Subject: Portable ice maker for kitchens without an ice supply

Hello,

Many of our American customers rent, or travel in motorhomes, and have neither a plumbed fridge nor freezer room for ice. We want to sell them a portable countertop ice maker that is filled by hand and plugged in. We plan on 100,000 a year.

It has to stand in a space 350 mm wide and 400 mm deep, and when shut it must slide under a cupboard 450 mm above the worktop. One person carries it, so no more than 13 kg empty. It runs from a 115 V, 60 Hz household socket (NEMA 5-15) that it shares with other appliances, so 150 W at most.

With room and water at 30 °C we need 10 kg of ice a day, in separate pieces, with a choice of size. One filling should be at least 1.5 litres. It should store at least 0.5 kg of ice in something the user can lift out, and stop by itself when that is full or the water has run out. People want to see the ice without opening the lid. The lid should open with one hand and stay open. Old water must come out without tipping the machine.

While filling, people will rest a 2.5 kg jug on the top edge. A 12 mm test finger must not reach anything live or turning. Whatever touches water or ice must be fit for food. Our service people must be able to change a circuit board, the fan or any drive motor without opening the refrigerant circuit.

Our factory moulds plastics, presses sheet steel and brazes copper tube. It can't paint plastic, and final assembly is by hand with ordinary tools.

Regards,
Product buying, small kitchen appliances

**Design reasoning**

**What 10 kg a day asks of the cold side**

Cooling water from 30 °C and freezing it takes about 460 kJ/kg. So 10 kg × 460 kJ / 86,400 s = 53 W, before losses. A 100 W compressor must therefore move a little over half its input as cold. Drive motor (4 W), pump (3 W), fan (2.4 W) and valve (5 W) bring the sum to 114 W, so I rate the machine at 120 W.

**Freezing on fingers**

| Way to freeze | At the brief's limits | Result |
|---|---|---|
| Cooled cups that turn over to empty | 141 batches a day of 71 g, so over 50,000 flexings of the refrigerant pipes a year | out |
| Fixed cold fingers dipped in a tray of water | only the tray moves; warmed ice drops off | chosen |

Nine copper fingers, 12 mm across, hang in rows of five and four. A notch in the tray's front edge sets the water 2 mm below its rim, so the fingers dip 22 mm. Ice grown to 24 mm across is 8.6 cm³, or 7.9 g, a finger: 71 g a batch. At 53 W a batch takes about 10 minutes. Freezing time sets the size of the pieces.

A 0.6 mm copper divider bars the header at each finger and ends 5 mm above the finger's inner tip. Refrigerant has to go down one side and up the other. For release, a valve sends hot gas straight to the fingers. A heater would put a mains element beside the water, while the compressor makes this heat anyway.

**Where the compressor goes**

| Place | Size | Result |
|---|---|---|
| Beside the reservoir | 245 for the basket's bay + 122 = 367 mm wide before walls | over 350 |
| Under the reservoir | lifts everything 108 mm, to 473 mm | over 450 |
| Behind the reservoir, under the ice chamber | 365 mm high | chosen |

The basket hangs in front, over the water, and lifts out through the lid. The fingers stand behind it, so they don't block its way.

**Getting the ice into the basket**

A straight pusher needs about 122 mm of stroke from behind the rear row to the shelf's edge, and a rod of that length behind it. That makes the cabinet over 410 mm deep with its rear wall. Instead, one geared motor turns the tray 116° back and up, clear of the fingers. A shovel hinged to the tray's front edge is drawn back along the shelf. The ice drops onto it, and the returning tray pushes the shovel forward and tips the ice over the edge.

The front row's ice reaches 38.9 mm from the tray's axis and the tray's inside is at 42 mm. The closest places are the rear corner with the tray level, 2.9 mm, and the floor under the front row with the tray at its stop, 2.6 mm.

Two microswitches end the travel, with moulded stops 4° beyond. If a switch fails, or the motor starts the wrong way, its 1 N m acts on the stop lever. At its 24 mm tip that is 42 N, and 42 × 14.5 mm on a 2.5 × 8 mm arm gives 23 MPa, against about 65 MPa at acetal's yield. But such a motor often starts the wrong way, so fatigue at the arm's sharp root has still to be worked out; a fillet there would lower the stress.

**Water that comes back cold**

The pump lifts water from the sump into the tray; overflow and the tipped tray's contents run back over the shelf. The cold in that water is kept by a foam jacket, 9 mm thick. The reservoir is about 225 × 112 mm inside and 80 mm deep to its mark: 2.0 L, 5 mm below the basket. A probe in the spout reports a dry pump. A thermistor 27 mm below the basket's rim feels the rising ice.

**Pieces and how they are made**

At 100,000 a year hard tools pay for every family. Show plastics are coloured through and moulded in polished tools, as they can't be painted.

| Pieces | Material | Process and its demands |
|---|---|---|
| Tank, tray, shovel, cheeks, covers, lid shells, front and control panels, sensor arm | ABS | injection moulding; thin even walls, draft, slides for cross holes |
| Electrical box | flame-retardant ABS | injection moulding |
| Basket, spout, drain spigot and cap | PP | injection moulding |
| Cam, stop lever, tail clamp | acetal | injection moulding; cored stems |
| Panes, lenses | SAN | clear moulding; gates hidden |
| Keys, strainer | TPE | injection moulding |
| Feet | natural rubber | compression moulding |
| Jacket; sponges | foam | moulded beads; die-cut |
| Base, stiffener, tank stay, box struts, condenser frame | 1 mm galvanised steel | pressed and folded; collars give screws more thread |
| Rear panel | 0.6 mm steel | pressed, folded, powder coated |
| Hanger | 2 mm stainless steel | pressed and folded |
| Headers; pipes | copper | sawn, slit and drilled; bent |
| Fingers; dividers; header plugs | copper | extruded and ironed; blanked; cold headed |
| Fins | aluminium | stamped, stacked, tubes expanded |
| Boards | FR4 | etched and soldered |

The brazed evaporator is nickel plated, because water and ice touch it.

**Keeping fingers out and the electrics still**

The fan's guard has 5 mm gaps and the rear vents are 4 mm slots. The front panel laps behind the steel at the side seams. A rib of the jacket backs the left seam and the electrical box the right one.

With the lid open a finger reaches the tray and the shovel, which turn at 3 rpm and push with up to 21 N at the hinge. So a magnet inside the lid holds a reed switch shut under the tank's rim, out of a finger's reach. The low-voltage current that turns on the board's switch for the tray's motor runs through it. The motor therefore stops as the lid opens, and also if the lead breaks.

The magnet is a ferrite bar of 20 × 6 × 3 mm, magnetised lengthwise, and lies above the reed and in line with it. A disc magnetised through its thickness would act in opposite ways on the reed's two halves there and leave it open. Taken as two poles 20 mm apart, the bar gives the reed 4.4 mT with the lid shut, 2.7 mT across a gap of 8 mm and 1.2 mT across 14 mm. The reed is bought to shut by 2.5 mT and to open again by 1.3 mT.

The reed opens by 14 mm from its magnet, and 4.6 mm lie between them with the lid shut. The magnet sits 124 mm from the pivots, so the lid has then turned 9.4 / 124 = 0.076 rad. A 12 mm gap begins 12 / 0.076 = 158 mm from the pivots. That is about 100 mm ahead of the shovel's farthest reach, and the test finger is 80 mm long.

The box hangs upright from the tank. A 30 N push on a mains socket acts 85 mm below its top screws, and two struts stand 36.5 mm out from them: 30 × 85 / 36.5 = 70 N. One strut alone buckles at about 220 N.

**Bought parts**

Compressor with relay, fan and guard, pump, geared motor, hot-gas valve, drier, microswitches, reed switch with magnet, sensors, hoses, cord grip and plug.

**Order of assembly**

1. Feet, compressor, condenser group, pump and rear stiffener go on the base.
2. The jacketed tank, with the reed switch glued under its rim, goes in on its stay, then the tray with its cheeks.
3. The evaporator, brazed and plated aside, is hung. The circuit is closed, leak-tested, charged and lagged.
4. Motor, electrical box, struts and sensor arm follow, then rear cover with lid, and hoses. The lid's shells are bonded aside, with the magnet between them, and left to dry.
5. Front panel, drain, fan and rear panel close the cabinet. The basket and the mains plug come last.

**Check against the brief**

- Space: met. 310 of 350 mm wide over the drain cap, 349 of 400 deep, 365 of 450 high. The left side and back need free air. Open, the lid reaches about 561 mm, so the machine must be drawn out from under a cupboard.
- Mass: met, 11 kg of the 13 allowed.
- Supply: met, 115 V and 120 W rated, under the 150 W limit.
- 10 kg a day at 30 °C: to be tested, as are the refrigerant charge and the release of the ice. Ice must fall 22 mm to leave a finger; I estimate 26 mm of room in the rear row.
- Choice of size: met by freezing time, up to 24 mm. Separate pieces: met, as the fingers stand at least 28.3 mm apart.
- Filling: met, 2.0 L against 1.5 L.
- Stored ice: about 0.6 kg at the sensor's height (1.46 L × 0.43 kg/L); to be tested with real heaps.
- Stops when full or dry: sensors fitted; to be tested.
- Ice in view: met, through a double window about 148 × 82 mm.
- Lid: stays open just past balance; the one-hand force, an estimated 2 N, is to be tested. A shove on the open lid acts some 207 mm from the pivots and is stopped only 10 mm from them, so it is multiplied about twenty times. Whether the pivots and the rear cover round them bear that must be worked out before release.
- Draining: met for the reservoir and the tray, through a side cap 34 mm above the worktop. The tray empties only when it tips, so the controls tip it at switch-off, or as soon as an open lid is shut. Missed for the rest: about 20 ml stays in the pump and its hoses, which lie below the sump. The machine must stand at a sink or edge. The pump and its hoses must empty through the drain too; how they must lie for that has to be worked out.
- Jug on the rim: to be tested. The rear stiffener alone buckles at about 79 N, against the jug's 25 N and the weight it already carries. That is for a centred load: the weight, and the bending from top screws 8.5 mm ahead of the web, have yet to be reckoned in.
- Test finger: met with the lid open, as the reed switch stops the tray and the shovel before the finger can reach them; it costs one more lead. If the lid is still open when the freezing time is up, the controls stop the compressor too, or the ice would grow on until it jams the tray. With the lid shut, openings met; seams to be tested. I estimate that the left one opens 6 mm under a 20 N push and nearly 10 mm under 50 N. If the finger enters, the lap behind the steel must be made deeper.
- Fit for food: to be tested, on certified grades.
- Service: met. With the rear panel off, fan and tray motor unscrew. For either circuit board the front panel comes off too, as its edge covers two of the main board's screws; the pump can then be unbolted as well. The circuit stays shut.
- No painted plastic: met.
- Hand assembly with ordinary tools: met for the screwed, pushed, tied and glued joints, missed for the rest. The condenser's tubes need an expanding mandrel, and the refrigerant circuit needs a brazing and charging station. The lid's shells are solvent-bonded by hand, which takes drying time, as welding them would need an ultrasonic welder. Can the factory add the mandrel and the charging station to its brazing? And can it powder coat steel and nickel plate copper, or must that be bought in?

In like mains sockets, swapped plugs could let the compressor overheat the board's switch for the 4 W motor. So the pins of the four stand 7.9, 11.9, 15.8 and 19.8 mm apart: a wrong plug meets one pin at most and powers nothing. The reed switch's pins are 5 mm apart for the same reason, against 2.5 mm for the sensors and tray switches.

One hazard stays open. The two sockets for the pump and fan are alike, and so are the five for sensors and tray switches. Leads can be swapped within each group, and the final test must catch it. A board changed in service may get no such test, so each socket in a group needs its own pin spacing or key.

The model that follows doesn't drain the pump and its hoses yet. That holds up its release, and so do the load on the lid's pivots, the fatigue of the stop lever's arm, the sockets that are alike, and the factory's answer on the mandrel and the charging station.

design.py (build123d, millimetres) builds the pieces and their assembly, and ends with product, the parts list, where each made piece names the folder of its shop programs. Its other words: bodies: what moves as one, the first standing still; joins: how the copies of a body hold; joints: a tree, each at 0 in the pose drawn; stops: copies that meet at the end of a range; followers: pushed along until they touch; cables: drawn only; order: each copy with the way it comes from, and how far; show: about six seconds of the product at work; carries: the load of its use; yearly: how many are made in a year; spec: the ratings, loads, sizes and flows of such a product. Part 1 of 3:

FILE: design.py
"""Portable countertop ice maker: 115 V, 120 W, nine bullets a batch."""
from functools import cache
from math import asin, cos, degrees, radians, sin, sqrt, tan

from build123d import *
from build123d.topology import SkipClean


# Cabinet
HALF, BACK, BACK_R, SEAM = 145, 158, 5.6, 6
NOSE, NOSE_R, BOW_R = -147, 24, 550  # front corners and bowed front
RIM_Z, SLOPE, KNEE, KNEE_R, SKIRT, PROUD = 331, 17, -149, 40, 10, 2.4
WALL, SHELL, DRAFT, RIM_RIB = 2.5, 2.2, 0.6, 6
BASE_Z, SHEET, PANEL = 17.5, 1, 0.6  # underside of the base, and steel thicknesses
FLOOR, TOP_Z = BASE_Z + SHEET, RIM_Z - WALL
BASE_HALF, BASE_FRONT, BASE_LIP, BASE_BACK_LIP, BASE_LIP_Y = 141, -110, 7, 13, 146
PANEL_LIP, PANEL_SCREW_X, PANEL_SCREW_Y, BACK_SCREW = 18, 134, (30, 125), (60, 25)
VENT, VENT_PITCH, VENT_COUNT, VENT_Z = (50, 4), (60, 9), (4, 19), 160  # slots in the back
CORD_AT, CORD_HOLE, CORD_FLATS, CORD_TAB, CORD_SLOT = (40, 34), 12.7, 11, (26, 54), (19, 52)  # keyed hole in a tab of the base, slot in the panel
BEADS, BEAD_W, BEAD_H, BEAD_R = [((23, -14), 196), ((-23, 46.5), 196), ((23, 69.5), 196), ((0, 116), 156)], 10, 4, 3  # staggered ribs under the compressor
FOOT_D, FOOT_WEB = 30, 4
FEET = [(s * 102, y) for s in (-1, 1) for y in (-143, 128)]
LEDGE_SCREWS = [(-45, -167), (45, -167)]
POST_W, POST_Y, POST_LIP, POST_SCREWS = 44, 155, 16, [(-12, 146), (12, 146)]
POST_HOLE_Z = 175  # for the die's pilots
STAY_HALF, STAY_Y, STAY_TOP, STAY_LIP = 70, -130, 64, 17
STAY_FEET, STAY_SCREWS = [[(s * 55, STAY_Y + y) for s in (-1, 1)] for y in (-10, 10)]
EARTH_AT, PANEL_EARTH_AT, M4_CLEAR, COLLAR = (-38, 133), (-130, 80), 4.5, 1.1
PILOT, CLEAR, SMALL_PILOT, SMALL_CLEAR, BOSS = 2.7, 3.9, 2.3, 3.2, 7  # for ST3.5 and ST2.9 screws

# Tank
WELL, WELL_FRONT, WELL_R, STEP_TOP, STEP_KNEE = 122.5, -145, 6, 12, (-20.5, 293)
LEDGE, LEDGE_Z, TANK_Z, WELL_LEAN = 6, 255, 80, 3  # basket ledge and reservoir floor
CHAMBER, CHAMBER_BACK, SHELF_Z, SHELF_R, SHELF_EDGE = 110, 132, 265, 12, 2.5
PIT, PIT_R, GUTTER_X, GUTTER_W = (38, 256), 60, -91, 10  # the shelf dips under the fingers, so that the ice falls clear, and drains at the left
MARK_Z, MARK_W = 160, 36  # fill mark
RIB_PITCH, RIB_W, RIB_OUT, RIB_Z = 55, 3, 4, 165  # ribs that keep the basket off the wall
SUMP, SUMP_D, SUMP_DEEP, OUTLET_Y, OUTLET_Z = (-20, -85), 44, 7, (-96, -74), 55
SPRUE, SPRUE_D = (SUMP[0] + 13, SUMP[1], OUTLET_Z), 4.6  # stub of the sprue
SPIGOT, BORE, HOSE_BORE, HOSE_D, HOSE_R = 8.6, 5.4, 8, 11, 16  # for silicone hose 8 x 11
FOAM, FOAM_DROP = 9, 13  # the jacket ends so far under the rim
BUTTRESS_Y, BUTTRESS_Z, BUTTRESS_GAP = (-36, -8), 100, 0.3  # a rib of the jacket backs the front panel's left edge, as the electrical box does its right
STRAINER_D, TAB = SUMP_D + 0.8, (18, 14)

# Rear cover and lid
CROWN_Z, CROWN_DROP, SHOULDER_R, EDGE_R = 365, 7, 15, 4
HINGE, PIVOT_D, PIVOT_END, OPEN = (13, 353), 9, 80, 110
LID_T, LID_R, LID_GAP, LID_SHORT, TONGUE, TAIL = 28, 11, 2.2, 4, 71.5, 20
WINDOW, WINDOW_AT, BEVEL = (74, 41, 30), 102.5, 0.8  # half axes and end radius; distance down the slope
STOP_LAND, LID_RIB = 6, [(TONGUE - 1.4, -LID_GAP - 1), (98, -180)]
DRIP_X, DRIP_Y, DRIP_H = 116, (-57, -141.5), 4
GRIP_HALF, GRIP_Y, GRIP_Z, PANE_LAP = 30, -175, 295, 4.5  # finger recess in the lid's front; flange of the panes
LID_SWITCH, LID_SWITCH_SIZE, LID_SWITCH_Z = (132, -104), (8, 20, 6), -WALL * cos(radians(SLOPE))  # reed switch under the sloping rim, below a magnet in the lid
LID_MAGNET = (6, 20, 3)  # its poles are at the ends of its length, in line with the reed
COVER_SCREWS = [(-132, 20), (132, 20), (-70, 147), (70, 147)]
LINER_SCREWS, LINER_T, VAULT_Y, VAULT_Z = [(-88, 16), (88, 16)], 2.5, 42, 355.5

# Tray, shovel and drive, measured from the tray's axis
AXIS, TIP, OVERRUN = (84, 321), 116, 4  # turn between the switches, and on from each to its stop
TRAY_HALF, TRAY_R, TRAY_DEEP, TRAY_BACK, TRAY_CORNER, TRAY_T = 98, 44, 36, 32, 34, 2
WEIR, WEIR_HALF, HUB_D, HUB_END, STEM_END = 2, 60, 14, 108, 98.5
SHAFT, SHAFT_IN, STEMS = (7, 5), 8, {-1: (7, 5), 1: (9, 6.4)}  # diameter and flats of the motor's shaft, and of the cam's and the stop lever's stems
HUB_SCREWS = [(Vector(s * 104, 0, -s * flats / 2), Vector(0, 0, -s)) for s, (_, flats) in STEMS.items()]  # where each tip bears on its flat, and the way to the head, which at the right swings below the tails
KNUCKLE_X, KNUCKLE_Y, KNUCKLE_R, PIN_D = 76, -48, 3.5, 3
SHOVEL_HALF, SHOVEL_T, SHOVEL_LINE, SHOVEL_RIBS, SHOVEL_PITCH = 97, 2, [(0, 0), (-3, -16), (-56, -39)], 13, 14.7
CHEEK_X, CHEEK_Y, CHEEK_Z, EAR_X, EAR_Y = 112.8, (-45, 35), (-33, 33), 121.5, (-51.5, 41.5)
CHEEK_OUT = CHEEK_X + WALL
MOTOR_X, MOTOR_DROP, MOTOR_EARS, MOTOR_BAY = CHEEK_OUT + 3.1, 14, 29, 21  # 49 mm geared synchronous motor
LEVER_R, LEVER_W, LEVER_T, LEVER_AT, LEVER_X, LEVER_D = 25, 8, 2.5, 215, CHEEK_OUT + 0.3, 13  # stop lever on its shaft
CAM_R, FLAG_R, FLAG_W, FLAG_AT, JOURNAL, CAM_X = 7, 20, 6, 245, 10, CHEEK_OUT + 6.7  # the cam's flag works both switches
SWITCH_X, SWITCH_TRIP, SWITCH_PITCH, PRETRAVEL, OVERTRAVEL = CHEEK_OUT + 3.5, 10.7, 9.5, 3, 2.5  # subminiature lever switch: it trips 10.7 from its holes
SPOUT_AT, SPOUT_D, SPOUT_SEAT, SPOUT_EAR, RISER_X = (-35, 15), 9, CHEEK_OUT + 5, 11.5, -128.5
ARM_X, ARM_FOOT, PROBE_AT, PROBE_D, PROBE_L = (111.6, 121), (-36, LEDGE_Z + 1), (104, -32), 4, 30
ARM_SCREW, ARM_T, WIRE_HOLE, WIRE_PASS = (123, 20.5), 3, (115.8, 20.3), (6.2, 8.4)  # the hole passes the sensor's plug

# Evaporator, measured from the tray's axis
HEADER_D, HEADER_WALL, HEADER_HALF, HEADER_Z, ROWS = 16, 1, 73, 15, (-20, 4)
FINGER_D, FINGER_T, FINGER_PITCH, FINGER_TIP, FINGER_L = 12, 0.5, 30, -24, 35.5
FINGERS = [[(k - (n - 1) / 2) * FINGER_PITCH for k in range(n)] for n in (5, 4)]
PLUG_L, PLUG_HEAD, SOCKET, DIVIDER_T, DIVIDER_Z = 4, 1.5, 6.1, 0.6, 5.5
SLIT = DIVIDER_T + 0.1
HANGER_X, HANGER_Y, HANGER_T, HANGER_TOP, HANGER_HOLE_Z, HANGER_END = -68, -24, 2, 32, 17, -CHEEK_OUT - 9
HANGER_W, HANGER_EYE = 12, 22
TAIL_PITCH, CLAMP_L, CLAMP_T, CLAMP_FACE, CLAMP_GAP = 12, 11, 2, -1, 0.5  # the tails lie one above the other in a clamp, whose boss stops short of the motor cheek
CLAMP_AT = (-3, HEADER_Z + TAIL_PITCH / 2)

FAN, FAN_SIZE, FAN_T, FAN_HOLES, GRILLE_D = (73, 171), 120, 25, 105, 118  # 120 mm fan, holes on a 105 square
FRAME_X, FRAME_Y, FRAME_TOP, FRAME_DEEP, FRAME_FOOT = -113, (10, 132), 241, 42, 16
FRAME_SCREWS, FAN_SENSOR_AT, PLATE_X = [(-122, 26), (-122, 110)], (72, 70), -77
PLATE_SCREWS = [(PLATE_X, FRAME_Y[0] - 8), (PLATE_X, FRAME_Y[1] + 8)]
FIN_W, FIN_T, FIN_PITCH, FIN_COUNT, SPONGE = 25, 0.15, 2.5, 48, 6
COIL_X, COIL_Z, COIL_PITCH, COIL_HOLE = FRAME_X + SHEET + SPONGE + FIN_W / 2, 109, 24, 7.95
COIL_TOP, COIL_END = COIL_Z + 5 * COIL_PITCH, FRAME_Y[1] + 8  # the tubes stand clear of the plate for brazing
COIL_IN, COIL_TURN = COIL_END - 5, COIL_END + COIL_PITCH / 2
COMPRESSOR, MOUNT, GROMMET_H = (20, 58), (70, 35), 12
MOUNTS = [(COMPRESSOR[0] + i * MOUNT[0], COMPRESSOR[1] + j * MOUNT[1]) for i in (-1, 1) for j in (-1, 1)]
DISCHARGE_AT, SUCTION_AT, LOOP_Y, LOOP_Z = (-44, 25, 100), (70, 120, 98), 70, (62, 172)  # ends of the compressor's stubs; vibration loop
GAS_X, GAS_Y, HOT_TEE_Z, VALVE_Z, TEE_ARM = -57, FRAME_Y[1] - 13, 146, 185, 12
DRIER_AT, DRIER_Z, CLIP_T = (-60, FRAME_Y[1] + 8.8), (62, 112), 0.8
CLIP_Z, YOKE_Z = sum(DRIER_Z) / 2, VALVE_Z + 25
INLET_X, SUCTION_X, COLD_X, COLD_Y = 97.5, 106.5, 88, 145.5  # the tails pass the tray inside the chamber, and go down behind it
TAIL_Y, TAIL_Z, TAIL_OUT_Z, JOG_Z, SUCTION_Z = (AXIS[0] - 46, AXIS[0] + 20), AXIS[1] + HEADER_Z + TAIL_PITCH, 342, (245, 215), (34, 167)
SUCTION_Y = 138  # the suction pipe's leg at the compressor stands ahead of the capillary, with its lagging between them
CAPILLARY_Z, CAPILLARY_R, CAPILLARY_PITCH, CAPILLARY_DEEP, LAGGING_D, LAGGING_Z = 47, 5.1, 2.1, 14, 21, (134, 352)
PIPE, WIDE_PIPE, CAPILLARY = (6, 0.8, 9), (8, 0.9, 12), (2, 0.65, 10)  # outside, wall, bend radius
HEADER_ENDS = [(AXIS[0] + y, AXIS[1] + HEADER_Z) for y in ROWS]
TURN_X, TURN_Y = SUCTION_X - 2 * PIPE[2], AXIS[0] - 23.5  # the suction tail runs forward to here, and turns back round the tray's end wall
PIPES = {  # corners of each centre line
    "Hairpin": (WIDE_PIPE, [(0, COIL_END, 0), (0, -5, 0), (0, -5, COIL_PITCH), (0, COIL_END, COIL_PITCH)]),
    "Return bend": ((*PIPE[:2], COIL_PITCH / 2), [(0, COIL_IN, 0), (0, COIL_TURN, 0), (0, COIL_TURN, COIL_PITCH), (0, COIL_IN, COIL_PITCH)]),
    "Header bend": ((*PIPE[:2], (ROWS[1] - ROWS[0]) / 2), [(x - HEADER_HALF, y, HEADER_Z) for x, y in ((PLUG_L, ROWS[0]), (-17, ROWS[0]), (-17, ROWS[1]), (PLUG_L, ROWS[1]))]),
    "Discharge loop": (PIPE, [(DISCHARGE_AT[0] + 6, *DISCHARGE_AT[1:]), (GAS_X, *DISCHARGE_AT[1:]), (GAS_X, DISCHARGE_AT[1], LOOP_Z[1]), (GAS_X, LOOP_Y, LOOP_Z[1]),
                              (GAS_X, LOOP_Y, LOOP_Z[0]), (GAS_X, GAS_Y, LOOP_Z[0]), (GAS_X, GAS_Y, HOT_TEE_Z - 6)]),
    "Discharge pipe": (PIPE, [(GAS_X, GAS_Y + 6, HOT_TEE_Z), (GAS_X, COLD_Y, HOT_TEE_Z), (GAS_X, COIL_TURN, COIL_TOP), (COIL_X, COIL_TURN, COIL_TOP), (COIL_X, COIL_IN, COIL_TOP)]),
    "Liquid pipe": (PIPE, [(COIL_X, COIL_IN, COIL_Z), (COIL_X, COIL_TURN + 4.5, COIL_Z), (*DRIER_AT, DRIER_Z[1] + 17), (*DRIER_AT, DRIER_Z[1] - 6)]),
    "Bypass pipe": (PIPE, [(GAS_X + 30, GAS_Y, VALVE_Z), (20, GAS_Y, VALVE_Z), (55, COLD_Y, VALVE_Z), (COLD_X - 6, COLD_Y, VALVE_Z)]),
    "Suction pipe": (WIDE_PIPE, [(SUCTION_AT[0], SUCTION_AT[1] - 6, SUCTION_AT[2]), (SUCTION_AT[0], SUCTION_Y, SUCTION_AT[2]), (SUCTION_AT[0], SUCTION_Y, SUCTION_Z[0]), *[(SUCTION_X, COLD_Y, z) for z in SUCTION_Z]]),
    "Inlet tail": (PIPE, [(HEADER_HALF - PLUG_L, *HEADER_ENDS[0]), (HEADER_HALF + 6, *HEADER_ENDS[0]), *[(SUCTION_X, y, TAIL_Z) for y in TAIL_Y],
                          (INLET_X, COLD_Y, TAIL_OUT_Z), (INLET_X, COLD_Y, JOG_Z[0]), (COLD_X, COLD_Y, JOG_Z[1]), (COLD_X, COLD_Y, VALVE_Z + 6)]),
    "Suction tail": (PIPE, [(HEADER_HALF - PLUG_L, *HEADER_ENDS[1]), (TURN_X, *HEADER_ENDS[1]),
                            *[(x, y, AXIS[1] + HEADER_Z) for x, y in ((TURN_X, TURN_Y), (SUCTION_X, TURN_Y), (SUCTION_X, COLD_Y))], (SUCTION_X, COLD_Y, SUCTION_Z[1] - 7)])}
CAPILLARY_LEAVES = asin(CAPILLARY_R / (SUCTION_X - COLD_X))  # it is wound on the suction pipe, which it warms, and leaves toward the cold tee
CAPILLARY_TURN = 45.5 * 360 + degrees(CAPILLARY_LEAVES)
CAPILLARY_TOP = CAPILLARY_Z + CAPILLARY_PITCH * CAPILLARY_TURN / 360
CAPILLARY_IN = [(*DRIER_AT, DRIER_Z[0] + CAPILLARY_DEEP), (*DRIER_AT, CAPILLARY_Z), *[(x, COLD_Y + CAPILLARY_R, CAPILLARY_Z) for x in (0, SUCTION_X)]]
CAPILLARY_OUT = [(SUCTION_X - CAPILLARY_R * sin(CAPILLARY_LEAVES), COLD_Y - CAPILLARY_R * cos(CAPILLARY_LEAVES), CAPILLARY_TOP), (COLD_X, COLD_Y, CAPILLARY_TOP), (COLD_X, COLD_Y, VALVE_Z - TEE_ARM + CAPILLARY_DEEP)]

# Water
BASKET_HALF, BASKET_Y, BASKET_Z, BASKET_T, HANDLE_X, HANDLE = 112, (-143, -27), 165, 2, 118, (44, 22)
NICHE, NICHE_Z = (96, -40), 222  # the basket's corner where the sensor hangs, open to the ice above this height
DRAIN, DRAIN_NECK, NOSE_D, CAP_BORE, CAP_D, CAP_L = (-6, 34), 12, 15.7, 16, 22, 15
PUMP, PUMP_FEED, PUMP_HOLES = (-64, OUTLET_Y[0], 38), 12, [(-28, -23), (-28, 23)]
RISER_Y, SPOUT_Y, SPOUT_Z = 3, AXIS[0] + SPOUT_AT[0], AXIS[1] + SPOUT_AT[1]
HOSES = {
    "Supply hose": [(SUMP[0], PUMP[1], OUTLET_Z + 12), (SUMP[0], *PUMP[1:]), (PUMP[0] + 10, *PUMP[1:])],
    "Tray hose": [(PUMP[0], PUMP[1] + 18, PUMP[2] + PUMP_FEED), (PUMP[0], RISER_Y, PUMP[2] + PUMP_FEED), (RISER_X, RISER_Y, PUMP[2] + PUMP_FEED), (RISER_X, RISER_Y, 245), (RISER_X, SPOUT_Y, 290), (RISER_X, SPOUT_Y, SPOUT_Z - 10)],
    "Drain hose": [(SUMP[0], OUTLET_Y[1], OUTLET_Z + 12), (SUMP[0], OUTLET_Y[1], DRAIN[1]), (SUMP[0], *DRAIN), (-HALF + 7, *DRAIN)]}

# Controls, as x and z on the front
OVAL_AT, OVAL, OVAL_TILT = (38.5, 210), (49, 27), 21
KEYS, KEY, KEY_TRAVEL = [(16, 211.5), (24.5, 193)], (5, 2.8), 0.3
LAMPS, LENS_D, LENS_L = [(26, 224), (42.5, 230), (60, 232), (32, 202.5), (49, 206), (60, 210.5)], 4, 8
BOARD_T, KEYBOARD_Y, KEYBOARD, KEYBOARD_HOLES = 1.6, -167, 84, 72
MAIN_AT, MAIN, MAIN_HOLES, BOX_X, BOX_H, BOX_POST, BOX_EARS, BOX_REACH = (64, 187), (130, 90), (120, 80), 101.5, 40, 8, 100, 7.5  # upright at the right side
MAIN_X, BOX_TOP = BOX_X + SHELL + BOX_POST, MAIN_AT[1] + MAIN[1] / 2 + 4
GUSSET_R, GUSSET_T, GUSSET_H = 11, 1.7, 28  # on the two bosses that the box hangs from
STRUT_X, STRUT_W, STRUT_LIP, STRUT_DROP = 130, 16, 15, 7.5  # a strut under each lower corner of the box, out from the line of its top screws, keeps it from swinging
STRUT_Z, STRUT_FEET = 2 * MAIN_AT[1] - BOX_TOP - STRUT_DROP, [(STRUT_X - STRUT_LIP / 2, MAIN_AT[0] + s * MAIN[0] / 2) for s in (-1, 1)]
MAINS_PINS, SIGNAL_PINS, DRIVE_PINS = 3.96, 2.5, 2  # pitches of the JST VH, XH and PH connectors
DRIVEN = ("pump", "fan")  # their 12 V sockets are PH, which no sensor's or switch's plug fits
SOCKETS = {**{name: (x, 36, gaps * MAINS_PINS) for name, x, gaps in (("mains", 26, 5), ("compressor", 0, 4), ("valve", -22, 3), ("motor", -40, 2))},  # first pin and pitch on the main board; no mains plug meets both pins of another's socket
           **{name: (-52 + 9.5 * k, -39, DRIVE_PINS if name in DRIVEN else SIGNAL_PINS) for k, name in enumerate(("full", "pump", "fan", "fan sensor", "level", "tipped", "water", "buttons"))}, "lid": (36, -39, 2 * SIGNAL_PINS)}
KEYBOARD_SOCKET = (-7.5, -31)
PLUG_AT = (-112, 285)

X, Y, Z = Vector(1, 0, 0), Vector(0, 1, 0), Vector(0, 0, 1)
LOW = (Align.CENTER, Align.CENTER, Align.MIN)
CUT, KEEP = Mode.SUBTRACT, Mode.INTERSECT
SLOPE_PLANE = Plane((0, 0, RIM_Z), X, (0, -sin(radians(SLOPE)), cos(radians(SLOPE))))
LID_BACK = LID_T - SLOPE_PLANE.to_local_coords(Vector(0, *HINGE)).Z  # from the pivot to the lid's top face


def lean(height, angle=DRAFT):
    return abs(height) * tan(radians(angle))


def polar(r, angle, at=(0, 0)):
    return at[0] + r * cos(radians(angle)), at[1] + r * sin(radians(angle))


def block(x0, x1, y0, y1, z0, z1):
    return Solid.make_box(abs(x1 - x0), abs(y1 - y0), abs(z1 - z0), Plane((min(x0, x1), min(y0, y1), min(z0, z1))))


def peg(at, way, d, length, draft=DRAFT):
    """A pin of diameter d at its root, narrowing along its way."""
    plane = Plane(at, z_dir=way)
    return Solid.make_cone(d / 2, d / 2 - lean(length, draft), length, plane) if draft else Solid.make_cylinder(d / 2, length, plane)

def tub(x0, x1, y0, y1, z0, z1, draft=1, r=0, end_r=0):
    """A block that narrows from z0 to z1, with round corners and a round edge at z1."""
    with BuildPart() as part:
        with BuildSketch(Plane.XY.offset(z0)), Locations(((x0 + x1) / 2, (y0 + y1) / 2)):
            Rectangle(abs(x1 - x0), abs(y1 - y0))
        with BuildSketch(Plane.XY.offset(z1)), Locations(((x0 + x1) / 2, (y0 + y1) / 2)):
            Rectangle(abs(x1 - x0) - 2 * lean(z1 - z0, draft), abs(y1 - y0) - 2 * lean(z1 - z0, draft))
        loft(ruled=True)
        if r:
            fillet(part.edges().group_by(Axis.Z)[1], r)
        if end_r:
            fillet(part.faces().sort_by(Axis.Z)[-(z1 > z0)].edges(), end_r)
    return part.part


def barbed(tip, way, length, draft=-DRAFT):
    """A spigot for the hose, from its tip to its root."""
    return peg(tip, way, SPIGOT, length, draft) + peg(tip, way, SPIGOT - 0.4, 3, -8)


def collar(at, way):
    """Sheet drawn up round a pilot hole, which doubles the thread that a tapping screw finds."""
    return peg(at, way, PILOT + SHEET, COLLAR, 0)


def ridge(x0, x1, draft=1.2):
    """All between two faces across x, which have draft on both sides of z = 0."""
    return tub(x0, x1, -60, 60, 0, 20, draft) + tub(x0, x1, -60, 60, 0, -20, draft)


def figure(corners):
    """A polygon; a third number rounds that corner."""
    with BuildSketch() as sketch:
        Polygon(*[c[:2] for c in corners], align=None)
        for c in corners:
            if len(c) > 2:
                fillet(sketch.vertices().sort_by_distance((*c[:2], 0))[0], c[2])
    return sketch.sketch


def across(corners, x0, x1):
    """A side profile of (y, z) corners, drawn from x0 to x1."""
    return Solid.extrude((Plane.YZ.offset(x0) * figure(corners)).face(), X * (x1 - x0))


def strip(corners, thickness, radius):
    """The section of bent sheet, from the corners of its middle line and its inside radius."""
    with BuildSketch() as sketch:
        with BuildLine():
            FilletPolyline(*corners, radius=radius + thickness / 2)
        trace(line_width=thickness)
    return sketch.sketch


def tapered(shape, grow, z0, z1, draft=DRAFT):
    """The outline shape(grow) at z0, narrowing toward z1."""
    ends = ((z0, grow), (z1, grow - lean(z1 - z0, draft)))
    return Solid.make_loft([Pos(Z=z) * shape(g).face().outer_wire() for z, g in ends], ruled=True)


NOSE_X = HALF - lean(SEAM - NOSE) - NOSE_R / cos(radians(DRAFT))  # the front panel's sides close in by their draft
BOW_Y = NOSE + sqrt((BOW_R - NOSE_R) ** 2 - NOSE_X ** 2)

def front_y(x):
    return BOW_Y - sqrt(BOW_R ** 2 - x ** 2)


def plan(grow=0):
    """The cabinet from above."""
    side, bow = (polar(NOSE_R + grow, a, (NOSE_X, NOSE)) for a in (-DRAFT, degrees(asin(NOSE_X / (BOW_R - NOSE_R))) - 90))
    r = max(BACK_R + grow, 1)
    with BuildSketch() as sketch:
        with BuildLine():
            for s in (-1, 1):
                Polyline((s * side[0], side[1]), (s * (HALF + grow), SEAM), (s * (HALF + grow), BACK + grow - r))
                RadiusArc((s * (HALF + grow), BACK + grow - r), (s * (HALF + grow - r), BACK + grow), -s * r)
                RadiusArc((s * side[0], side[1]), (s * bow[0], bow[1]), s * (NOSE_R + grow))
            Line((r - HALF - grow, BACK + grow), (HALF + grow - r, BACK + grow))
            ThreePointArc((-bow[0], bow[1]), (0, BOW_Y - BOW_R - grow), bow)
        make_face()
    return sketch.sketch


def upright(grow, z0=0, z1=400):
    return tapered(plan, grow, z0, z1, 0)


def rim_prism(inset=0):
    """The drafted outline that the rim and the shut lid share."""
    return tapered(plan, PROUD - inset + lean(RIM_Z - 260), 260, 380)


def deck(rise=0, lid=False):
    """All below the rim's top raised by so much. The lid's underside carries the slope on behind the hinge."""
    z, low = RIM_Z + rise, RIM_Z + rise - lean(KNEE, SLOPE)
    rear = [(250, z + lean(250, SLOPE))] if lid else [(0, z), (250, z)]
    return across([(-250, low), (KNEE, low, KNEE_R), *rear, (250, -50), (-250, -50)], -250, 250)


# ---- Cabinet

def base_outline():
    """The flat floor of the base, between its three lips."""
    with BuildSketch() as sketch:
        add(plan(-WALL - 1.5 - 2 * SHEET))
        split(bisect_by=Plane.XZ.offset(-BASE_FRONT), keep=Keep.TOP)
        with Locations((0, BASE_FRONT)):
            Rectangle(2 * (BASE_HALF - 2 * SHEET), BACK - PANEL - 2 * SHEET - BASE_FRONT, align=(Align.CENTER, Align.MIN))
    return sketch.sketch


PANEL_SCREWS = [(s * PANEL_SCREW_X, y) for s in (-1, 1) for y in PANEL_SCREW_Y]
PUMP_SCREWS = [(PUMP[0] + x, PUMP[1] + y) for x, y in PUMP_HOLES]
BASE_COLLARS = FEET + LEDGE_SCREWS + PANEL_SCREWS
BASE_HOLES = {CLEAR: POST_SCREWS + STAY_FEET + STRUT_FEET + FRAME_SCREWS + PLATE_SCREWS, 6.6: MOUNTS, M4_CLEAR: [EARTH_AT, *PUMP_SCREWS]}
BASE_BACK_HALF = BASE_HALF - 8


def cord_hole():
    with BuildSketch() as sketch:
        Circle(CORD_HOLE / 2)
        Rectangle(CORD_FLATS, 2 * CORD_HOLE, mode=KEEP)
    return sketch.sketch


def bead(at, length, z):
    with BuildPart() as part:
        for grow, level in ((BEAD_H, z), (0, z - BEAD_H)):
            with BuildSketch(Plane.XY.offset(level)), Locations(at):
                RectangleRounded(length + 2 * grow, BEAD_W + 2 * grow, BEAD_R + grow)
        loft(ruled=True)
    return part.part


def make_base():
    mid, side, back = BASE_Z + SHEET / 2, BASE_HALF - SHEET / 2, BACK - PANEL - SHEET / 2
    with BuildPart() as part:
        with BuildSketch(Plane.XY.offset(BASE_Z)):
            add(base_outline())
        extrude(amount=SHEET)
        with BuildSketch(Plane.XZ.offset(-BASE_FRONT)):
            add(strip([(-side, BASE_Z + BASE_LIP), (-side, mid), (side, mid), (side, BASE_Z + BASE_LIP)], SHEET, SHEET))
        extrude(amount=BASE_LIP_Y - BASE_FRONT, dir=Y)
        with BuildSketch(Plane.YZ):
            add(strip([(0, mid), (back, mid), (back, BASE_Z + BASE_BACK_LIP)], SHEET, SHEET))
        extrude(amount=BASE_BACK_HALF, both=True)
        add(block(CORD_AT[0] - CORD_TAB[0] / 2, CORD_AT[0] + CORD_TAB[0] / 2, back - SHEET / 2, back + SHEET / 2, BACK_SCREW[1], CORD_TAB[1]))
        add(Solid.extrude((Plane.XZ.offset(-BACK) * Pos(CORD_AT) * cord_hole()).face(), -5 * Y), mode=CUT)
        add([bead(*size, BASE_Z) for size in BEADS])
        add([bead(*size, FLOOR) for size in BEADS], mode=CUT)
        add([collar((*at, FLOOR), Z) for at in BASE_COLLARS] + [collar((s * BACK_SCREW[0], back - SHEET / 2, BACK_SCREW[1]), -Y) for s in (-1, 1)])
        for d, places in {**BASE_HOLES, PILOT: BASE_COLLARS}.items():
            with Locations(*places):
                Cylinder(d / 2, 2 * (FLOOR + 2), mode=CUT)
        add([peg((s * BACK_SCREW[0], BACK, BACK_SCREW[1]), -Y, PILOT, 5, 0) for s in (-1, 1)], mode=CUT)
    return part.part


def make_foot():
    with BuildPart() as part:
        Cone(FOOT_D / 2 - 1, FOOT_D / 2, BASE_Z, align=LOW)
        fillet(part.edges().sort_by(Axis.Z)[0], 1.5)
        add([peg((0, 0, 0), Z, 14, BASE_Z - FOOT_WEB, 3), peg((0, 0, 0), Z, CLEAR, BASE_Z, 0)], mode=CUT)
    return part.part


FRONT_PLANE = Plane.XZ.offset(-KEYBOARD_Y)  # the button board's face; x and y are the cabinet's x and z
KEYBOARD_SCREWS = [(OVAL_AT[0] + i * KEYBOARD_HOLES / 2, OVAL_AT[1] + j * KEYBOARD_HOLES / 2) for i in (-1, 1) for j in (-1, 1)]


def oval_prism(grow):
    with BuildPart() as part:
        with BuildSketch(FRONT_PLANE), Locations(OVAL_AT):
            Ellipse(OVAL[0] + grow, OVAL[1] + grow, rotation=OVAL_TILT)
        extrude(amount=60)
    return part.part


def under_front():
    """All below the front panel's lower edge, which has draft."""
    low = BASE_Z - SHELL - 0.2
    return across([(-250, -50), (-250, low - lean(50)), (20, low + lean(220)), (20, -50)], -200, 200)


def drain_slot():
    """Open to the seam, where the rear panel shuts it."""
    r = DRAIN_NECK / 2 + 0.1
    return peg((-HALF + 5, *DRAIN), -X, 2 * r, 50, 0) + across([(DRAIN[0], DRAIN[1] - r), (SEAM, DRAIN[1] - r - 0.15), (SEAM, DRAIN[1] + r + 0.15), (DRAIN[0], DRAIN[1] + r)], -HALF - 45, -HALF + 5)


def make_front_panel():
    with BuildPart() as part:
        add(upright(0))
        add(upright(-WALL), mode=CUT)
        add(block(-200, 200, SEAM, 200, 0, 400), mode=CUT)
        add([Plane.XZ * tub(s * (HALF - WALL), s * (HALF - PANEL - 0.1), DRAIN[1] + 12, RIM_Z - SKIRT, -SEAM, -SEAM - 6) for s in (-1, 1)])  # laps behind the steel
        add(upright(-1) & Plane.XZ * tub(-200, 200, 0, BASE_Z + 0.05, -front_y(0), -LEDGE_SCREWS[0][1] - 8, DRAFT))  # ledge under the base
        add(deck(-WALL), mode=KEEP)
        add([under_front(), drain_slot(), oval_prism(0.15)], mode=CUT)
        for x, y in LEDGE_SCREWS:
            add([peg((x, y, 0), Z, CLEAR, FLOOR, 0), Plane.XZ * tub(x - CLEAR / 2 - 0.15, x + CLEAR / 2 + 0.15, 0, FLOOR, -y - 8, -y)], mode=CUT)
        for x, z in KEYBOARD_SCREWS:
            tall = KEYBOARD_Y - front_y(x) - WALL
            add(peg((x, KEYBOARD_Y, z), -Y, BOSS - 1, tall + 1, -DRAFT))
            add(peg((x, KEYBOARD_Y, z), -Y, SMALL_PILOT + 0.1, tall + 0.5), mode=CUT)
    return part.part


PANEL_Z = BASE_Z + PANEL  # lower edge of the rear panel's walls
PANEL_LIP_Y = BACK - 22
VENTS = [((i - (VENT_COUNT[0] - 1) / 2) * VENT_PITCH[0], VENT_Z + (j - (VENT_COUNT[1] - 1) / 2) * VENT_PITCH[1]) for i in range(VENT_COUNT[0]) for j in range(VENT_COUNT[1])]


def make_rear_panel():
    side, back, mid = HALF - PANEL / 2, BACK - PANEL / 2, BASE_Z - PANEL / 2
    with BuildPart() as part:
        with BuildSketch(Plane.XY.offset(PANEL_Z)):
            add(strip([(-side, SEAM), (-side, back), (side, back), (side, SEAM)], PANEL, BACK_R - PANEL))
        extrude(amount=TOP_Z - PANEL_Z, dir=Z)
        for s in (-1, 1):  # lips under the base
            with BuildSketch(Plane.XZ.offset(-SEAM)):
                add(strip([(s * side, PANEL_Z + 5), (s * side, mid), (s * (HALF - PANEL_LIP), mid)], PANEL, PANEL))
            extrude(amount=PANEL_LIP_Y - SEAM, dir=Y)
        add([peg((x, y, 0), Z, CLEAR, FLOOR, 0) for x, y in PANEL_SCREWS] + [peg((0, *FAN), -X, GRILLE_D, 200, 0)], mode=CUT)
        with BuildSketch(Plane.XZ.offset(-BACK)):
            with Locations(*VENTS):
                SlotOverall(*VENT)
            with Locations((CORD_AT[0], 0)):
                RectangleRounded(CORD_SLOT[0], 2 * CORD_SLOT[1], 4)
            with Locations(PANEL_EARTH_AT):
                Circle(M4_CLEAR / 2)
            with Locations(BACK_SCREW, (-BACK_SCREW[0], BACK_SCREW[1])):
                Circle(CLEAR / 2)
        extrude(amount=PANEL, mode=CUT)
    return part.part


POST_LINE = [(POST_Y - POST_LIP, FLOOR + SHEET / 2), (POST_Y - SHEET / 2, FLOOR + SHEET / 2), (POST_Y - SHEET / 2, TOP_Z - SHEET / 2), (POST_Y - POST_LIP, TOP_Z - SHEET / 2)]


def make_rear_stiffener():  # ties the tank's rim to the base
    with BuildPart() as part:
        with BuildSketch(Plane.YZ):
            add(strip(POST_LINE, SHEET, SHEET))
        extrude(amount=POST_W / 2, both=True)
        add([collar((*at, z), way) for at in POST_SCREWS for z, way in ((FLOOR + SHEET, Z), (TOP_Z - SHEET, -Z))])
        add([peg((x, y, 0), Z, PILOT, RIM_Z, 0) for x, y in POST_SCREWS] + [peg((0, POST_Y, POST_HOLE_Z), -Y, CLEAR, SHEET, 0)], mode=CUT)
    return part.part


def make_tank_stay():  # carries the reservoir and ties the tank's front to the base
    low, high = FLOOR + SHEET / 2, STAY_TOP - SHEET / 2
    with BuildPart() as part:
        with BuildSketch(Plane.YZ):
            add(strip([(STAY_Y - STAY_LIP, low), (STAY_Y, low), (STAY_Y, high), (STAY_Y + STAY_LIP, high)], SHEET, SHEET))
        extrude(amount=STAY_HALF, both=True)
        add([collar((*at, FLOOR + SHEET), Z) for at in STAY_FEET])
        add([peg((x, y, 0), Z, d, STAY_TOP, 0) for d, places in ((PILOT, STAY_FEET), (CLEAR, STAY_SCREWS)) for x, y in places], mode=CUT)
    return part.part


def make_box_strut():  # ties a lower corner of the electrical box to the base
    web, low, foot = STRUT_X + SHEET / 2, FLOOR + SHEET / 2, STRUT_FEET[0][0]
    with BuildPart() as part:
        with BuildSketch(Plane.XZ):
            add(strip([(STRUT_X - STRUT_LIP, low), (web, low), (web, STRUT_Z + BOSS)], SHEET, SHEET))
        extrude(amount=STRUT_W / 2, both=True)
        add(collar((foot, 0, FLOOR + SHEET), Z))
        add([peg((foot, 0, FLOOR), Z, PILOT, 3, 0), peg((STRUT_X, 0, STRUT_Z), X, CLEAR, SHEET, 0)], mode=CUT)
    return part.part


# ---- Tank

def well_back(z):
    """The y of the wall under the shelf."""
    return STEP_KNEE[0] + (z - STEP_KNEE[1]) * tan(radians(WELL_LEAN))


@cache
def hollow(grow=0):
    """The room in the tank: reservoir, basket bay, and the ice chamber over the shelf."""
    knee = STEP_KNEE[0] + grow
    under = lambda *top: across([(-250, 0), (well_back(0) + grow, 0), *top, (-250, RIM_Z)], -250, 250)
    with BuildPart() as reservoir:
        add(tub(LEDGE - WELL - grow, WELL - LEDGE + grow, WELL_FRONT - grow, 50, RIM_Z, TANK_Z - grow))
        add(under((well_back(RIM_Z) + grow, RIM_Z)), mode=KEEP)
        fillet(reservoir.edges().group_by(Axis.Z)[1], WELL_R + grow)
        fillet(reservoir.faces().sort_by(Axis.Z)[0].edges(), WELL_R - 1 + grow)
    (y, z), ramp = PIT, (SHELF_Z - PIT[1]) / (PIT[0] - well_back(SHELF_Z))
    with BuildPart() as chamber:
        add(tub(-CHAMBER - grow, CHAMBER + grow, -80, CHAMBER_BACK + grow, RIM_Z, 200))
        add(across([(y - 130, z + 130 * ramp - grow), (y, z - grow, PIT_R + grow), (y + 130, z + lean(130, 1) - grow), (y + 130, 400), (y - 130, 400)], -200, 200), mode=KEEP)
        fillet([e for e in chamber.edges() if e.center().Z < RIM_Z - 1 and e.center().Y > -60], SHELF_R + grow)
    with BuildPart() as gutter:
        add(tub(GUTTER_X - GUTTER_W / 2 - grow, GUTTER_X + GUTTER_W / 2 + grow, -60, y + 10 + grow, SHELF_Z + 10, 200))
        split(bisect_by=Plane((0, y, z - 1 - grow), X, (0, -sin(radians(1)), cos(radians(1)))))
    with BuildPart() as part:
        add(tub(-WELL - grow, WELL + grow, WELL_FRONT - grow, 80, RIM_Z, LEDGE_Z - grow, r=WELL_R + grow))
        add(under((knee, STEP_KNEE[1]), (STEP_TOP + 1.3 * grow, RIM_Z)), mode=KEEP)
        add([reservoir.part, chamber.part])
        if not grow:
            fillet([e for e in part.edges() if abs(e.center().X) < CHAMBER and SHELF_Z - 1 < e.center().Z < RIM_Z - 1 and -30 < e.center().Y < 0 and all(v.Y < STEP_TOP + 1 for v in e.vertices())], SHELF_EDGE)
        add(gutter.part)
    return part.part


EAR_SCREWS = [(s * EAR_X, AXIS[0] + y) for s in (-1, 1) for y in EAR_Y]
BOX_SCREWS = [(BOX_X - BOX_REACH, MAIN_AT[0] + s * BOX_EARS / 2) for s in (-1, 1)]
UNDER_BOSSES = [(*at, BOX_TOP, PIT[1]) for at in BOX_SCREWS] + [(*at, STAY_TOP, TANK_Z) for at in STAY_SCREWS]
TAIL_WAY = (COLD_X - 4, SUCTION_X + 12, COLD_Y - LAGGING_D / 2 - 0.3)  # where the lagged tails pass the rim


def tank_notches():
    """Slots for the tray's shafts in the chamber's walls."""
    return [tub(s * (CHAMBER - 3), s * (CHAMBER + WALL + 1), AXIS[0] - 8.5, AXIS[0] + 8.5, RIM_Z, AXIS[1] - 7.5, 3) for s in (-1, 1)]


def cross(at, grow, z0, z1, draft):
    """Two ribs at right angles through a boss."""
    (x, y), reach, half = at, GUSSET_R + grow, GUSSET_T / 2 + grow
    return tub(x - reach, x + reach, y - half, y + half, z0, z1, draft) + tub(x - half, x + half, y - reach, y + reach, z0, z1, draft)


def rim_ribs():
    """They stand inside the panels' top edges, so that a hand can't push these in."""
    low, side, back = TOP_Z - RIM_RIB, HALF - PANEL - 0.6, BACK - PANEL - 0.6
    with BuildPart() as front:
        add(tapered(plan, -WALL - 0.3, RIM_Z, 270) & deck(-1) & tub(-200, 200, -250, SEAM - 2, RIM_Z, 270))
        add([tapered(plan, -WALL - 2.2, 270, RIM_Z), deck(-WALL - RIM_RIB)], mode=CUT)
    return [front.part] + [rib for s in (-1, 1) for rib in (tub(s * (side - 1.7), s * side, SEAM + 9, BACK - 10, TOP_Z, low, DRAFT), tub(s * POST_W, s * (HALF - 10), back - 1.7, back, TOP_Z, low, DRAFT))]


def make_tank():
    with BuildPart() as part:
        add(rim_prism())
        add(deck(), mode=KEEP)
        fillet([e for e in part.edges() if abs(e.center().Z - RIM_Z + lean(min(max(e.center().Y, KNEE), 0), SLOPE)) < 1 and abs(e.center().X) + abs(e.center().Y) > HALF + 5 or e.center().Z > RIM_Z - 1 and abs(e.center().X) > 1], 1.5)
        add([deck(-SKIRT), rim_prism(SHELL - 0.1) & deck(-WALL)], mode=CUT)
        add(hollow(WALL) & deck(-1))
        add(rim_ribs())
        add(peg((*SUMP, TANK_Z), -Z, SUMP_D + 2 * WALL, SUMP_DEEP + WALL, 1))  # sump, outlets and bosses
        add([peg(SPRUE, Z, SPRUE_D, TANK_Z - SUMP_DEEP - OUTLET_Z, -DRAFT)] + [barbed((SUMP[0], y, OUTLET_Z), Z, TANK_Z - SUMP_DEEP - OUTLET_Z) for y in OUTLET_Y])
        add([peg((x, y, RIM_Z - 8), Z, BOSS, 7, -DRAFT) for x, y in EAR_SCREWS + [ARM_SCREW]])
        add([peg((x, y, z), Z, BOSS, floor + 3 - z, -DRAFT) for x, y, z, floor in UNDER_BOSSES])
        add([cross(at, 0, BOX_TOP + GUSSET_H, BOX_TOP, DRAFT) & peg((*at, BOX_TOP), Z, BOSS - 1, GUSSET_H, -25) for at in BOX_SCREWS])
        add([hollow(), peg((*SUMP, TANK_Z), -Z, SUMP_D, SUMP_DEEP, 1)], mode=CUT)
        edge = well_back(SHELF_Z)
        rib = across([(edge + 2.4, SHELF_Z - 0.4), (edge - RIB_OUT, SHELF_Z - 3, 3), (edge - RIB_OUT - lean(SHELF_Z - RIB_Z), RIB_Z), (well_back(RIB_Z) + 1, RIB_Z)], -9, 9)
        with GridLocations(RIB_PITCH, 0, 4, 1):
            add(rib & tub(-RIB_W / 2 - lean(SHELF_Z - RIB_Z), RIB_W / 2 + lean(SHELF_Z - RIB_Z), -60, 0, RIB_Z, SHELF_Z, DRAFT))
        add(tub(-MARK_W / 2, MARK_W / 2, well_back(MARK_Z) - 1.8, 0, MARK_Z - 35, MARK_Z) & hollow(WALL / 2))
        add([peg((SUMP[0], y, OUTLET_Z), Z, BORE, TANK_Z - OUTLET_Z, -DRAFT) for y in OUTLET_Y], mode=CUT)
        add([peg((x, y, RIM_Z), -Z, d, 9, 0) for d, places in ((PILOT, EAR_SCREWS), (SMALL_PILOT, [ARM_SCREW]), (CLEAR, COVER_SCREWS + POST_SCREWS)) for x, y in places], mode=CUT)
        add([peg((x, y, z), Z, PILOT + 0.1, floor - 2 - z) for x, y, z, floor in UNDER_BOSSES], mode=CUT)
        add([block(s * (CHAMBER + WALL), s * (HALF - 3), AXIS[0] + CHEEK_Y[0] - 0.3, AXIS[0] + CHEEK_Y[1] + 0.3, TOP_Z - 1, RIM_Z) for s in (-1, 1)], mode=CUT)  # bays of the drive
        add(tub(CHEEK_OUT + 20, HALF + 0.2, AXIS[0] - MOTOR_BAY, AXIS[0] + MOTOR_BAY, RIM_Z - SKIRT, RIM_Z, DRAFT), mode=CUT)  # room to draw the motor out of its socket
        add([tub(*TAIL_WAY, BACK - PANEL, RIM_Z - SKIRT, RIM_Z, DRAFT), *tank_notches()], mode=CUT)
        with Locations((*WIRE_HOLE, TOP_Z)):
            Box(*WIRE_PASS, WALL, align=LOW, mode=CUT)
    return part.part


def jacket_gaps():
    """Room for the drive and for the lagged tails."""
    low, back = AXIS[1] + CHEEK_Z[0] - 7, AXIS[0] + CHEEK_Y[1] + 3
    return [tub(s * (CHAMBER - 9), s * 200, 0, back, RIM_Z, low, 2) for s in (-1, 1)] + [tub(TAIL_WAY[0] - 4, 200, back - 6, 200, RIM_Z, 230, 1)]

def make_jacket():
    side = HALF - WALL - lean(SEAM - BUTTRESS_Y[0]) - BUTTRESS_GAP
    with BuildPart() as part:
        add([hollow(WALL + FOAM), tub(-side, -CHAMBER, *BUTTRESS_Y, RIM_Z - FOAM_DROP, BUTTRESS_Z, r=4, end_r=3)])
        add(deck(-FOAM_DROP), mode=KEEP)
        add([hollow(WALL), *jacket_gaps(), peg((*SUMP, OUTLET_Z), Z, SUMP_D + 9, 25, 2)], mode=CUT)
        add([peg((x, y, z), Z, BOSS + 6, 25, 2) for x, y, z, _ in UNDER_BOSSES] + [cross(at, 1.5, BOX_TOP, BOX_TOP + GUSSET_H, 2) for at in BOX_SCREWS], mode=CUT)
    return part.part


def make_strainer():  # a soft cap that is squeezed into the sump, and pulled out by its tab
    with BuildPart() as part:
        add(peg((0, 0, SUMP_DEEP), -Z, STRAINER_D, SUMP_DEEP, 1))
        chamfer(part.edges().sort_by(Axis.Z)[0], 1)
        add(peg((0, 0, 0), Z, STRAINER_D - 4.2, SUMP_DEEP - 2, 1), mode=CUT)
        with BuildSketch(), GridLocations(4, 18, 6, 2):
            Rectangle(1.5, 13)
        extrude(amount=SUMP_DEEP, mode=CUT)
        add(tub(-1.2, 1.2, -TAB[0] / 2, TAB[0] / 2, SUMP_DEEP, SUMP_DEEP + TAB[1], 1, 0.5))
    return part.part

BASKET_TOP, BASKET_MID = LEDGE_Z + BASKET_T, sum(BASKET_Y) / 2


def basket_body(inset):
    niche = tub(NICHE[0] - inset, 200, NICHE[1] - inset, 50, BASKET_Z - 1, BASKET_TOP + 1, 1, 3 + inset)
    return tub(inset - BASKET_HALF, BASKET_HALF - inset, BASKET_Y[0] + inset, BASKET_Y[1] - inset, BASKET_TOP, BASKET_Z + inset, 2, 8 - inset, 6 - inset) - niche


def niche_window():
    return tub(NICHE[0] - 3.5, 200, NICHE[1] - 3.5, 50, BASKET_TOP, NICHE_Z, 3)


def make_basket():
    with BuildPart() as handle:
        with BuildSketch(Plane.YZ.offset(HANDLE_X - 1.3)), Locations((BASKET_MID, BASKET_TOP)):
            Trapezoid(HANDLE[0], HANDLE[1], 85, align=(Align.CENTER, Align.MIN))
            fillet(vertices().group_by(Axis.Y)[-1], 7)
            with Locations((0, HANDLE[1] / 2 - 1.5)):
                RectangleRounded(HANDLE[0] - 14, HANDLE[1] - 8, 3, mode=CUT)
        extrude(amount=2.6)
        add(tub(HANDLE_X - 1.3, HANDLE_X + 1.3, -200, 0, BASKET_TOP, BASKET_TOP + HANDLE[1]), mode=KEEP)
        add(block(BASKET_HALF - 1, HANDLE_X + 2, BASKET_MID - 28, BASKET_MID + 28, LEDGE_Z, BASKET_TOP))
    with BuildPart() as part:
        add([basket_body(0), handle.part, handle.part.mirror(Plane.YZ)])
        add([basket_body(BASKET_T), niche_window()], mode=CUT)
        with BuildSketch(Plane.XY.offset(BASKET_Z)), Locations((0, BASKET_MID)), GridLocations(18, 42, 11, 2):  # drains
            SlotOverall(32, 4, rotation=90)
        extrude(amount=BASKET_T, mode=CUT)
    return part.part


ARM_LINE = [(ARM_SCREW[1] + 5.5, RIM_Z), (STEP_TOP, RIM_Z), STEP_KNEE, (well_back(ARM_FOOT[1]), ARM_FOOT[1]), ARM_FOOT]


def arm_strip(t, x0, x1, end):
    """It follows the rim, the step and the wall down to the basket's corner."""
    _, top, knee, heel, toe = ARM_LINE
    face = [(toe[0], toe[1] + t), (heel[0] - 0.95 * t, heel[1] + t), (knee[0] - t, knee[1] + 0.4 * t), (top[0] - 0.45 * t, RIM_Z + t), (end, RIM_Z + t)]
    return across([(end, RIM_Z), *ARM_LINE[1:], *face], 0, 200) & tub(x0, x1, -50, 50, toe[1], 340, DRAFT)


def arm_channel():  # for the sensor's leads
    return arm_strip(1.4, WIRE_HOLE[0] - 1.9, WIRE_HOLE[0] + 1.9, WIRE_HOLE[1] + 1)


def make_sensor_arm():
    z, end = ARM_FOOT[1], ARM_LINE[0][0]
    with BuildPart() as part:
        add(arm_strip(ARM_T, *ARM_X, end))
        add(block(CHAMBER + WALL, ARM_SCREW[0] + 4, STEP_TOP + 2, end, RIM_Z, RIM_Z + ARM_T))
        add(arm_channel(), mode=CUT)
        add(block(PROBE_AT[0], ARM_X[0] + 0.5, PROBE_AT[1] - 3.5, PROBE_AT[1] + 3.5, z, z + ARM_T))
        add(peg((*PROBE_AT, z), Z, 7, ARM_T, 0))
        add([peg((*PROBE_AT, z), Z, PROBE_D + 0.1, ARM_T, 0), peg((*ARM_SCREW, RIM_Z), Z, SMALL_CLEAR, ARM_T, 0)], mode=CUT)
    return part.part


# ---- Rear cover and lid; the lid's pieces are drawn shut

def cover_body(inset):
    half, top, low = HALF + PROUD - inset, CROWN_Z - inset, RIM_Z - 10
    with BuildPart() as part:
        with BuildSketch(Plane.XZ) as section:
            with BuildLine():
                Polyline((-half + 0.4, top - CROWN_DROP), (-half - 0.15, low), (half + 0.15, low), (half - 0.4, top - CROWN_DROP))
                ThreePointArc((-half + 0.4, top - CROWN_DROP), (0, top), (half - 0.4, top - CROWN_DROP))
            make_face()
            fillet(section.vertices().group_by(Axis.Y)[-1], SHOULDER_R - inset)
        extrude(amount=200, dir=Y)
        add(tub(-200, 200, inset - lean(10, 1), BACK + PROUD - inset + lean(10, 1), low, 380), mode=KEEP)
        for end, r in ((-1, BACK_R + PROUD), (0, EDGE_R)):
            fillet(part.faces().sort_by(Axis.Y)[end].edges().sort_by(Axis.Z)[1:], r - inset)
        split(bisect_by=Plane.XY.offset(RIM_Z))
    return part.part


def notch(grow):
    """Room for the lid's tongue. A land at each end of its back face stops the open lid, over the tongue's side walls."""
    way = Vector(0, *polar(1, 90 + SLOPE - OPEN))
    with BuildPart() as part:
        for half, relief in ((TONGUE + 1.5, 0), (TONGUE - STOP_LAND, 1)):
            add(tub(-half - grow, half + grow, -60, 60, RIM_Z + 40, RIM_Z - 5).split(Plane(Vector(0, *HINGE) + way * (LID_BACK + relief + grow), X, way), Keep.BOTTOM))
    return part.part


def cover_gaps():
    """The way for the tongue's tail, and the slots of its pivots."""
    r = PIVOT_D / 2 + 0.2
    slot = across([(HINGE[0] - r - 1, RIM_Z - 1), (HINGE[0] + r + 1, RIM_Z - 1), (HINGE[0] + r, HINGE[1]), (HINGE[0] - r, HINGE[1])], -PIVOT_END, PIVOT_END)
    return [tub(-TONGUE - 0.7, TONGUE + 0.7, 10, 40, RIM_Z, HINGE[1] + 3), slot, peg((-PIVOT_END, *HINGE), X, 2 * r, 2 * PIVOT_END, 0)]


def make_rear_cover():
    bosses = [(x, y, RIM_Z + LINER_T * (abs(x) < CHAMBER)) for x, y in COVER_SCREWS + LINER_SCREWS]
    with BuildPart() as part:
        add(cover_body(0))
        add([notch(0), cover_body(SHELL) - notch(SHELL)], mode=CUT)
        for s in (-1, 1):  # walls beyond and ahead of each pivot box it in against the open lid's leverage
            for x0, x1, y0, y1 in ((PIVOT_END + 0.3, PIVOT_END + 2.1, 1, HINGE[0] + 22), (TONGUE + 2.5, PIVOT_END + 1, HINGE[0] - 6.5, HINGE[0] - 4.5)):
                add(tub(s * x0, s * x1, y0, y1, CROWN_Z, HINGE[1] - 10, DRAFT) & cover_body(1))
        add(cover_gaps(), mode=CUT)
        add([peg(at, Z, BOSS - 0.4, 40, -DRAFT) & cover_body(1) for at in bosses])
        add([peg(at, Z, PILOT + 0.2, 40) & cover_body(SHELL) for at in bosses], mode=CUT)
    return part.part


def vault(grow):
    y0, y1, z = VAULT_Y - grow, CHAMBER_BACK + grow, VAULT_Z + grow
    return across([(y0, RIM_Z), (y0 + 1, z, 5 + grow), (y1 - 1, z, 5 + grow), (y1, RIM_Z)], -200, 200)


def tail_slot():
    return tub(INLET_X - 4, 200, CHAMBER_BACK - 3, 200, RIM_Z, TAIL_OUT_Z + 8, 2)


def make_cover_liner():  # lower shell of the rear cover
    half, top = CHAMBER + WALL - 0.2, RIM_Z + LINER_T
    with BuildPart() as part:
        add([block(-half, half, SHELL + 2, CHAMBER_BACK + 2.8, RIM_Z, top), vault(LINER_T) & tub(-half, half, 0, 200, RIM_Z, 400)])
        add([block(x - 7, x + 7, CHAMBER_BACK, y + 7, RIM_Z, top) for x, y in COVER_SCREWS[2:]])
        add([vault(0), tail_slot(), block(-TONGUE - 3.4, TONGUE + 3.4, 0, 31, RIM_Z, top)], mode=CUT)
        add([tub(s * (PIVOT_END - 3.6), s * (PIVOT_END - 1), HINGE[0] - 3.8, VAULT_Y - 0.2, top, HINGE[1] - 1, DRAFT) for s in (-1, 1)])  # saddles under the pivots, which also shut the tongue's recess
        add(peg((-PIVOT_END, *HINGE), X, PIVOT_D + 0.4, 2 * PIVOT_END, 0), mode=CUT)
        add([peg((x, y, RIM_Z), Z, CLEAR, LINER_T, 0) for x, y in LINER_SCREWS + COVER_SCREWS[2:]], mode=CUT)
    return part.part
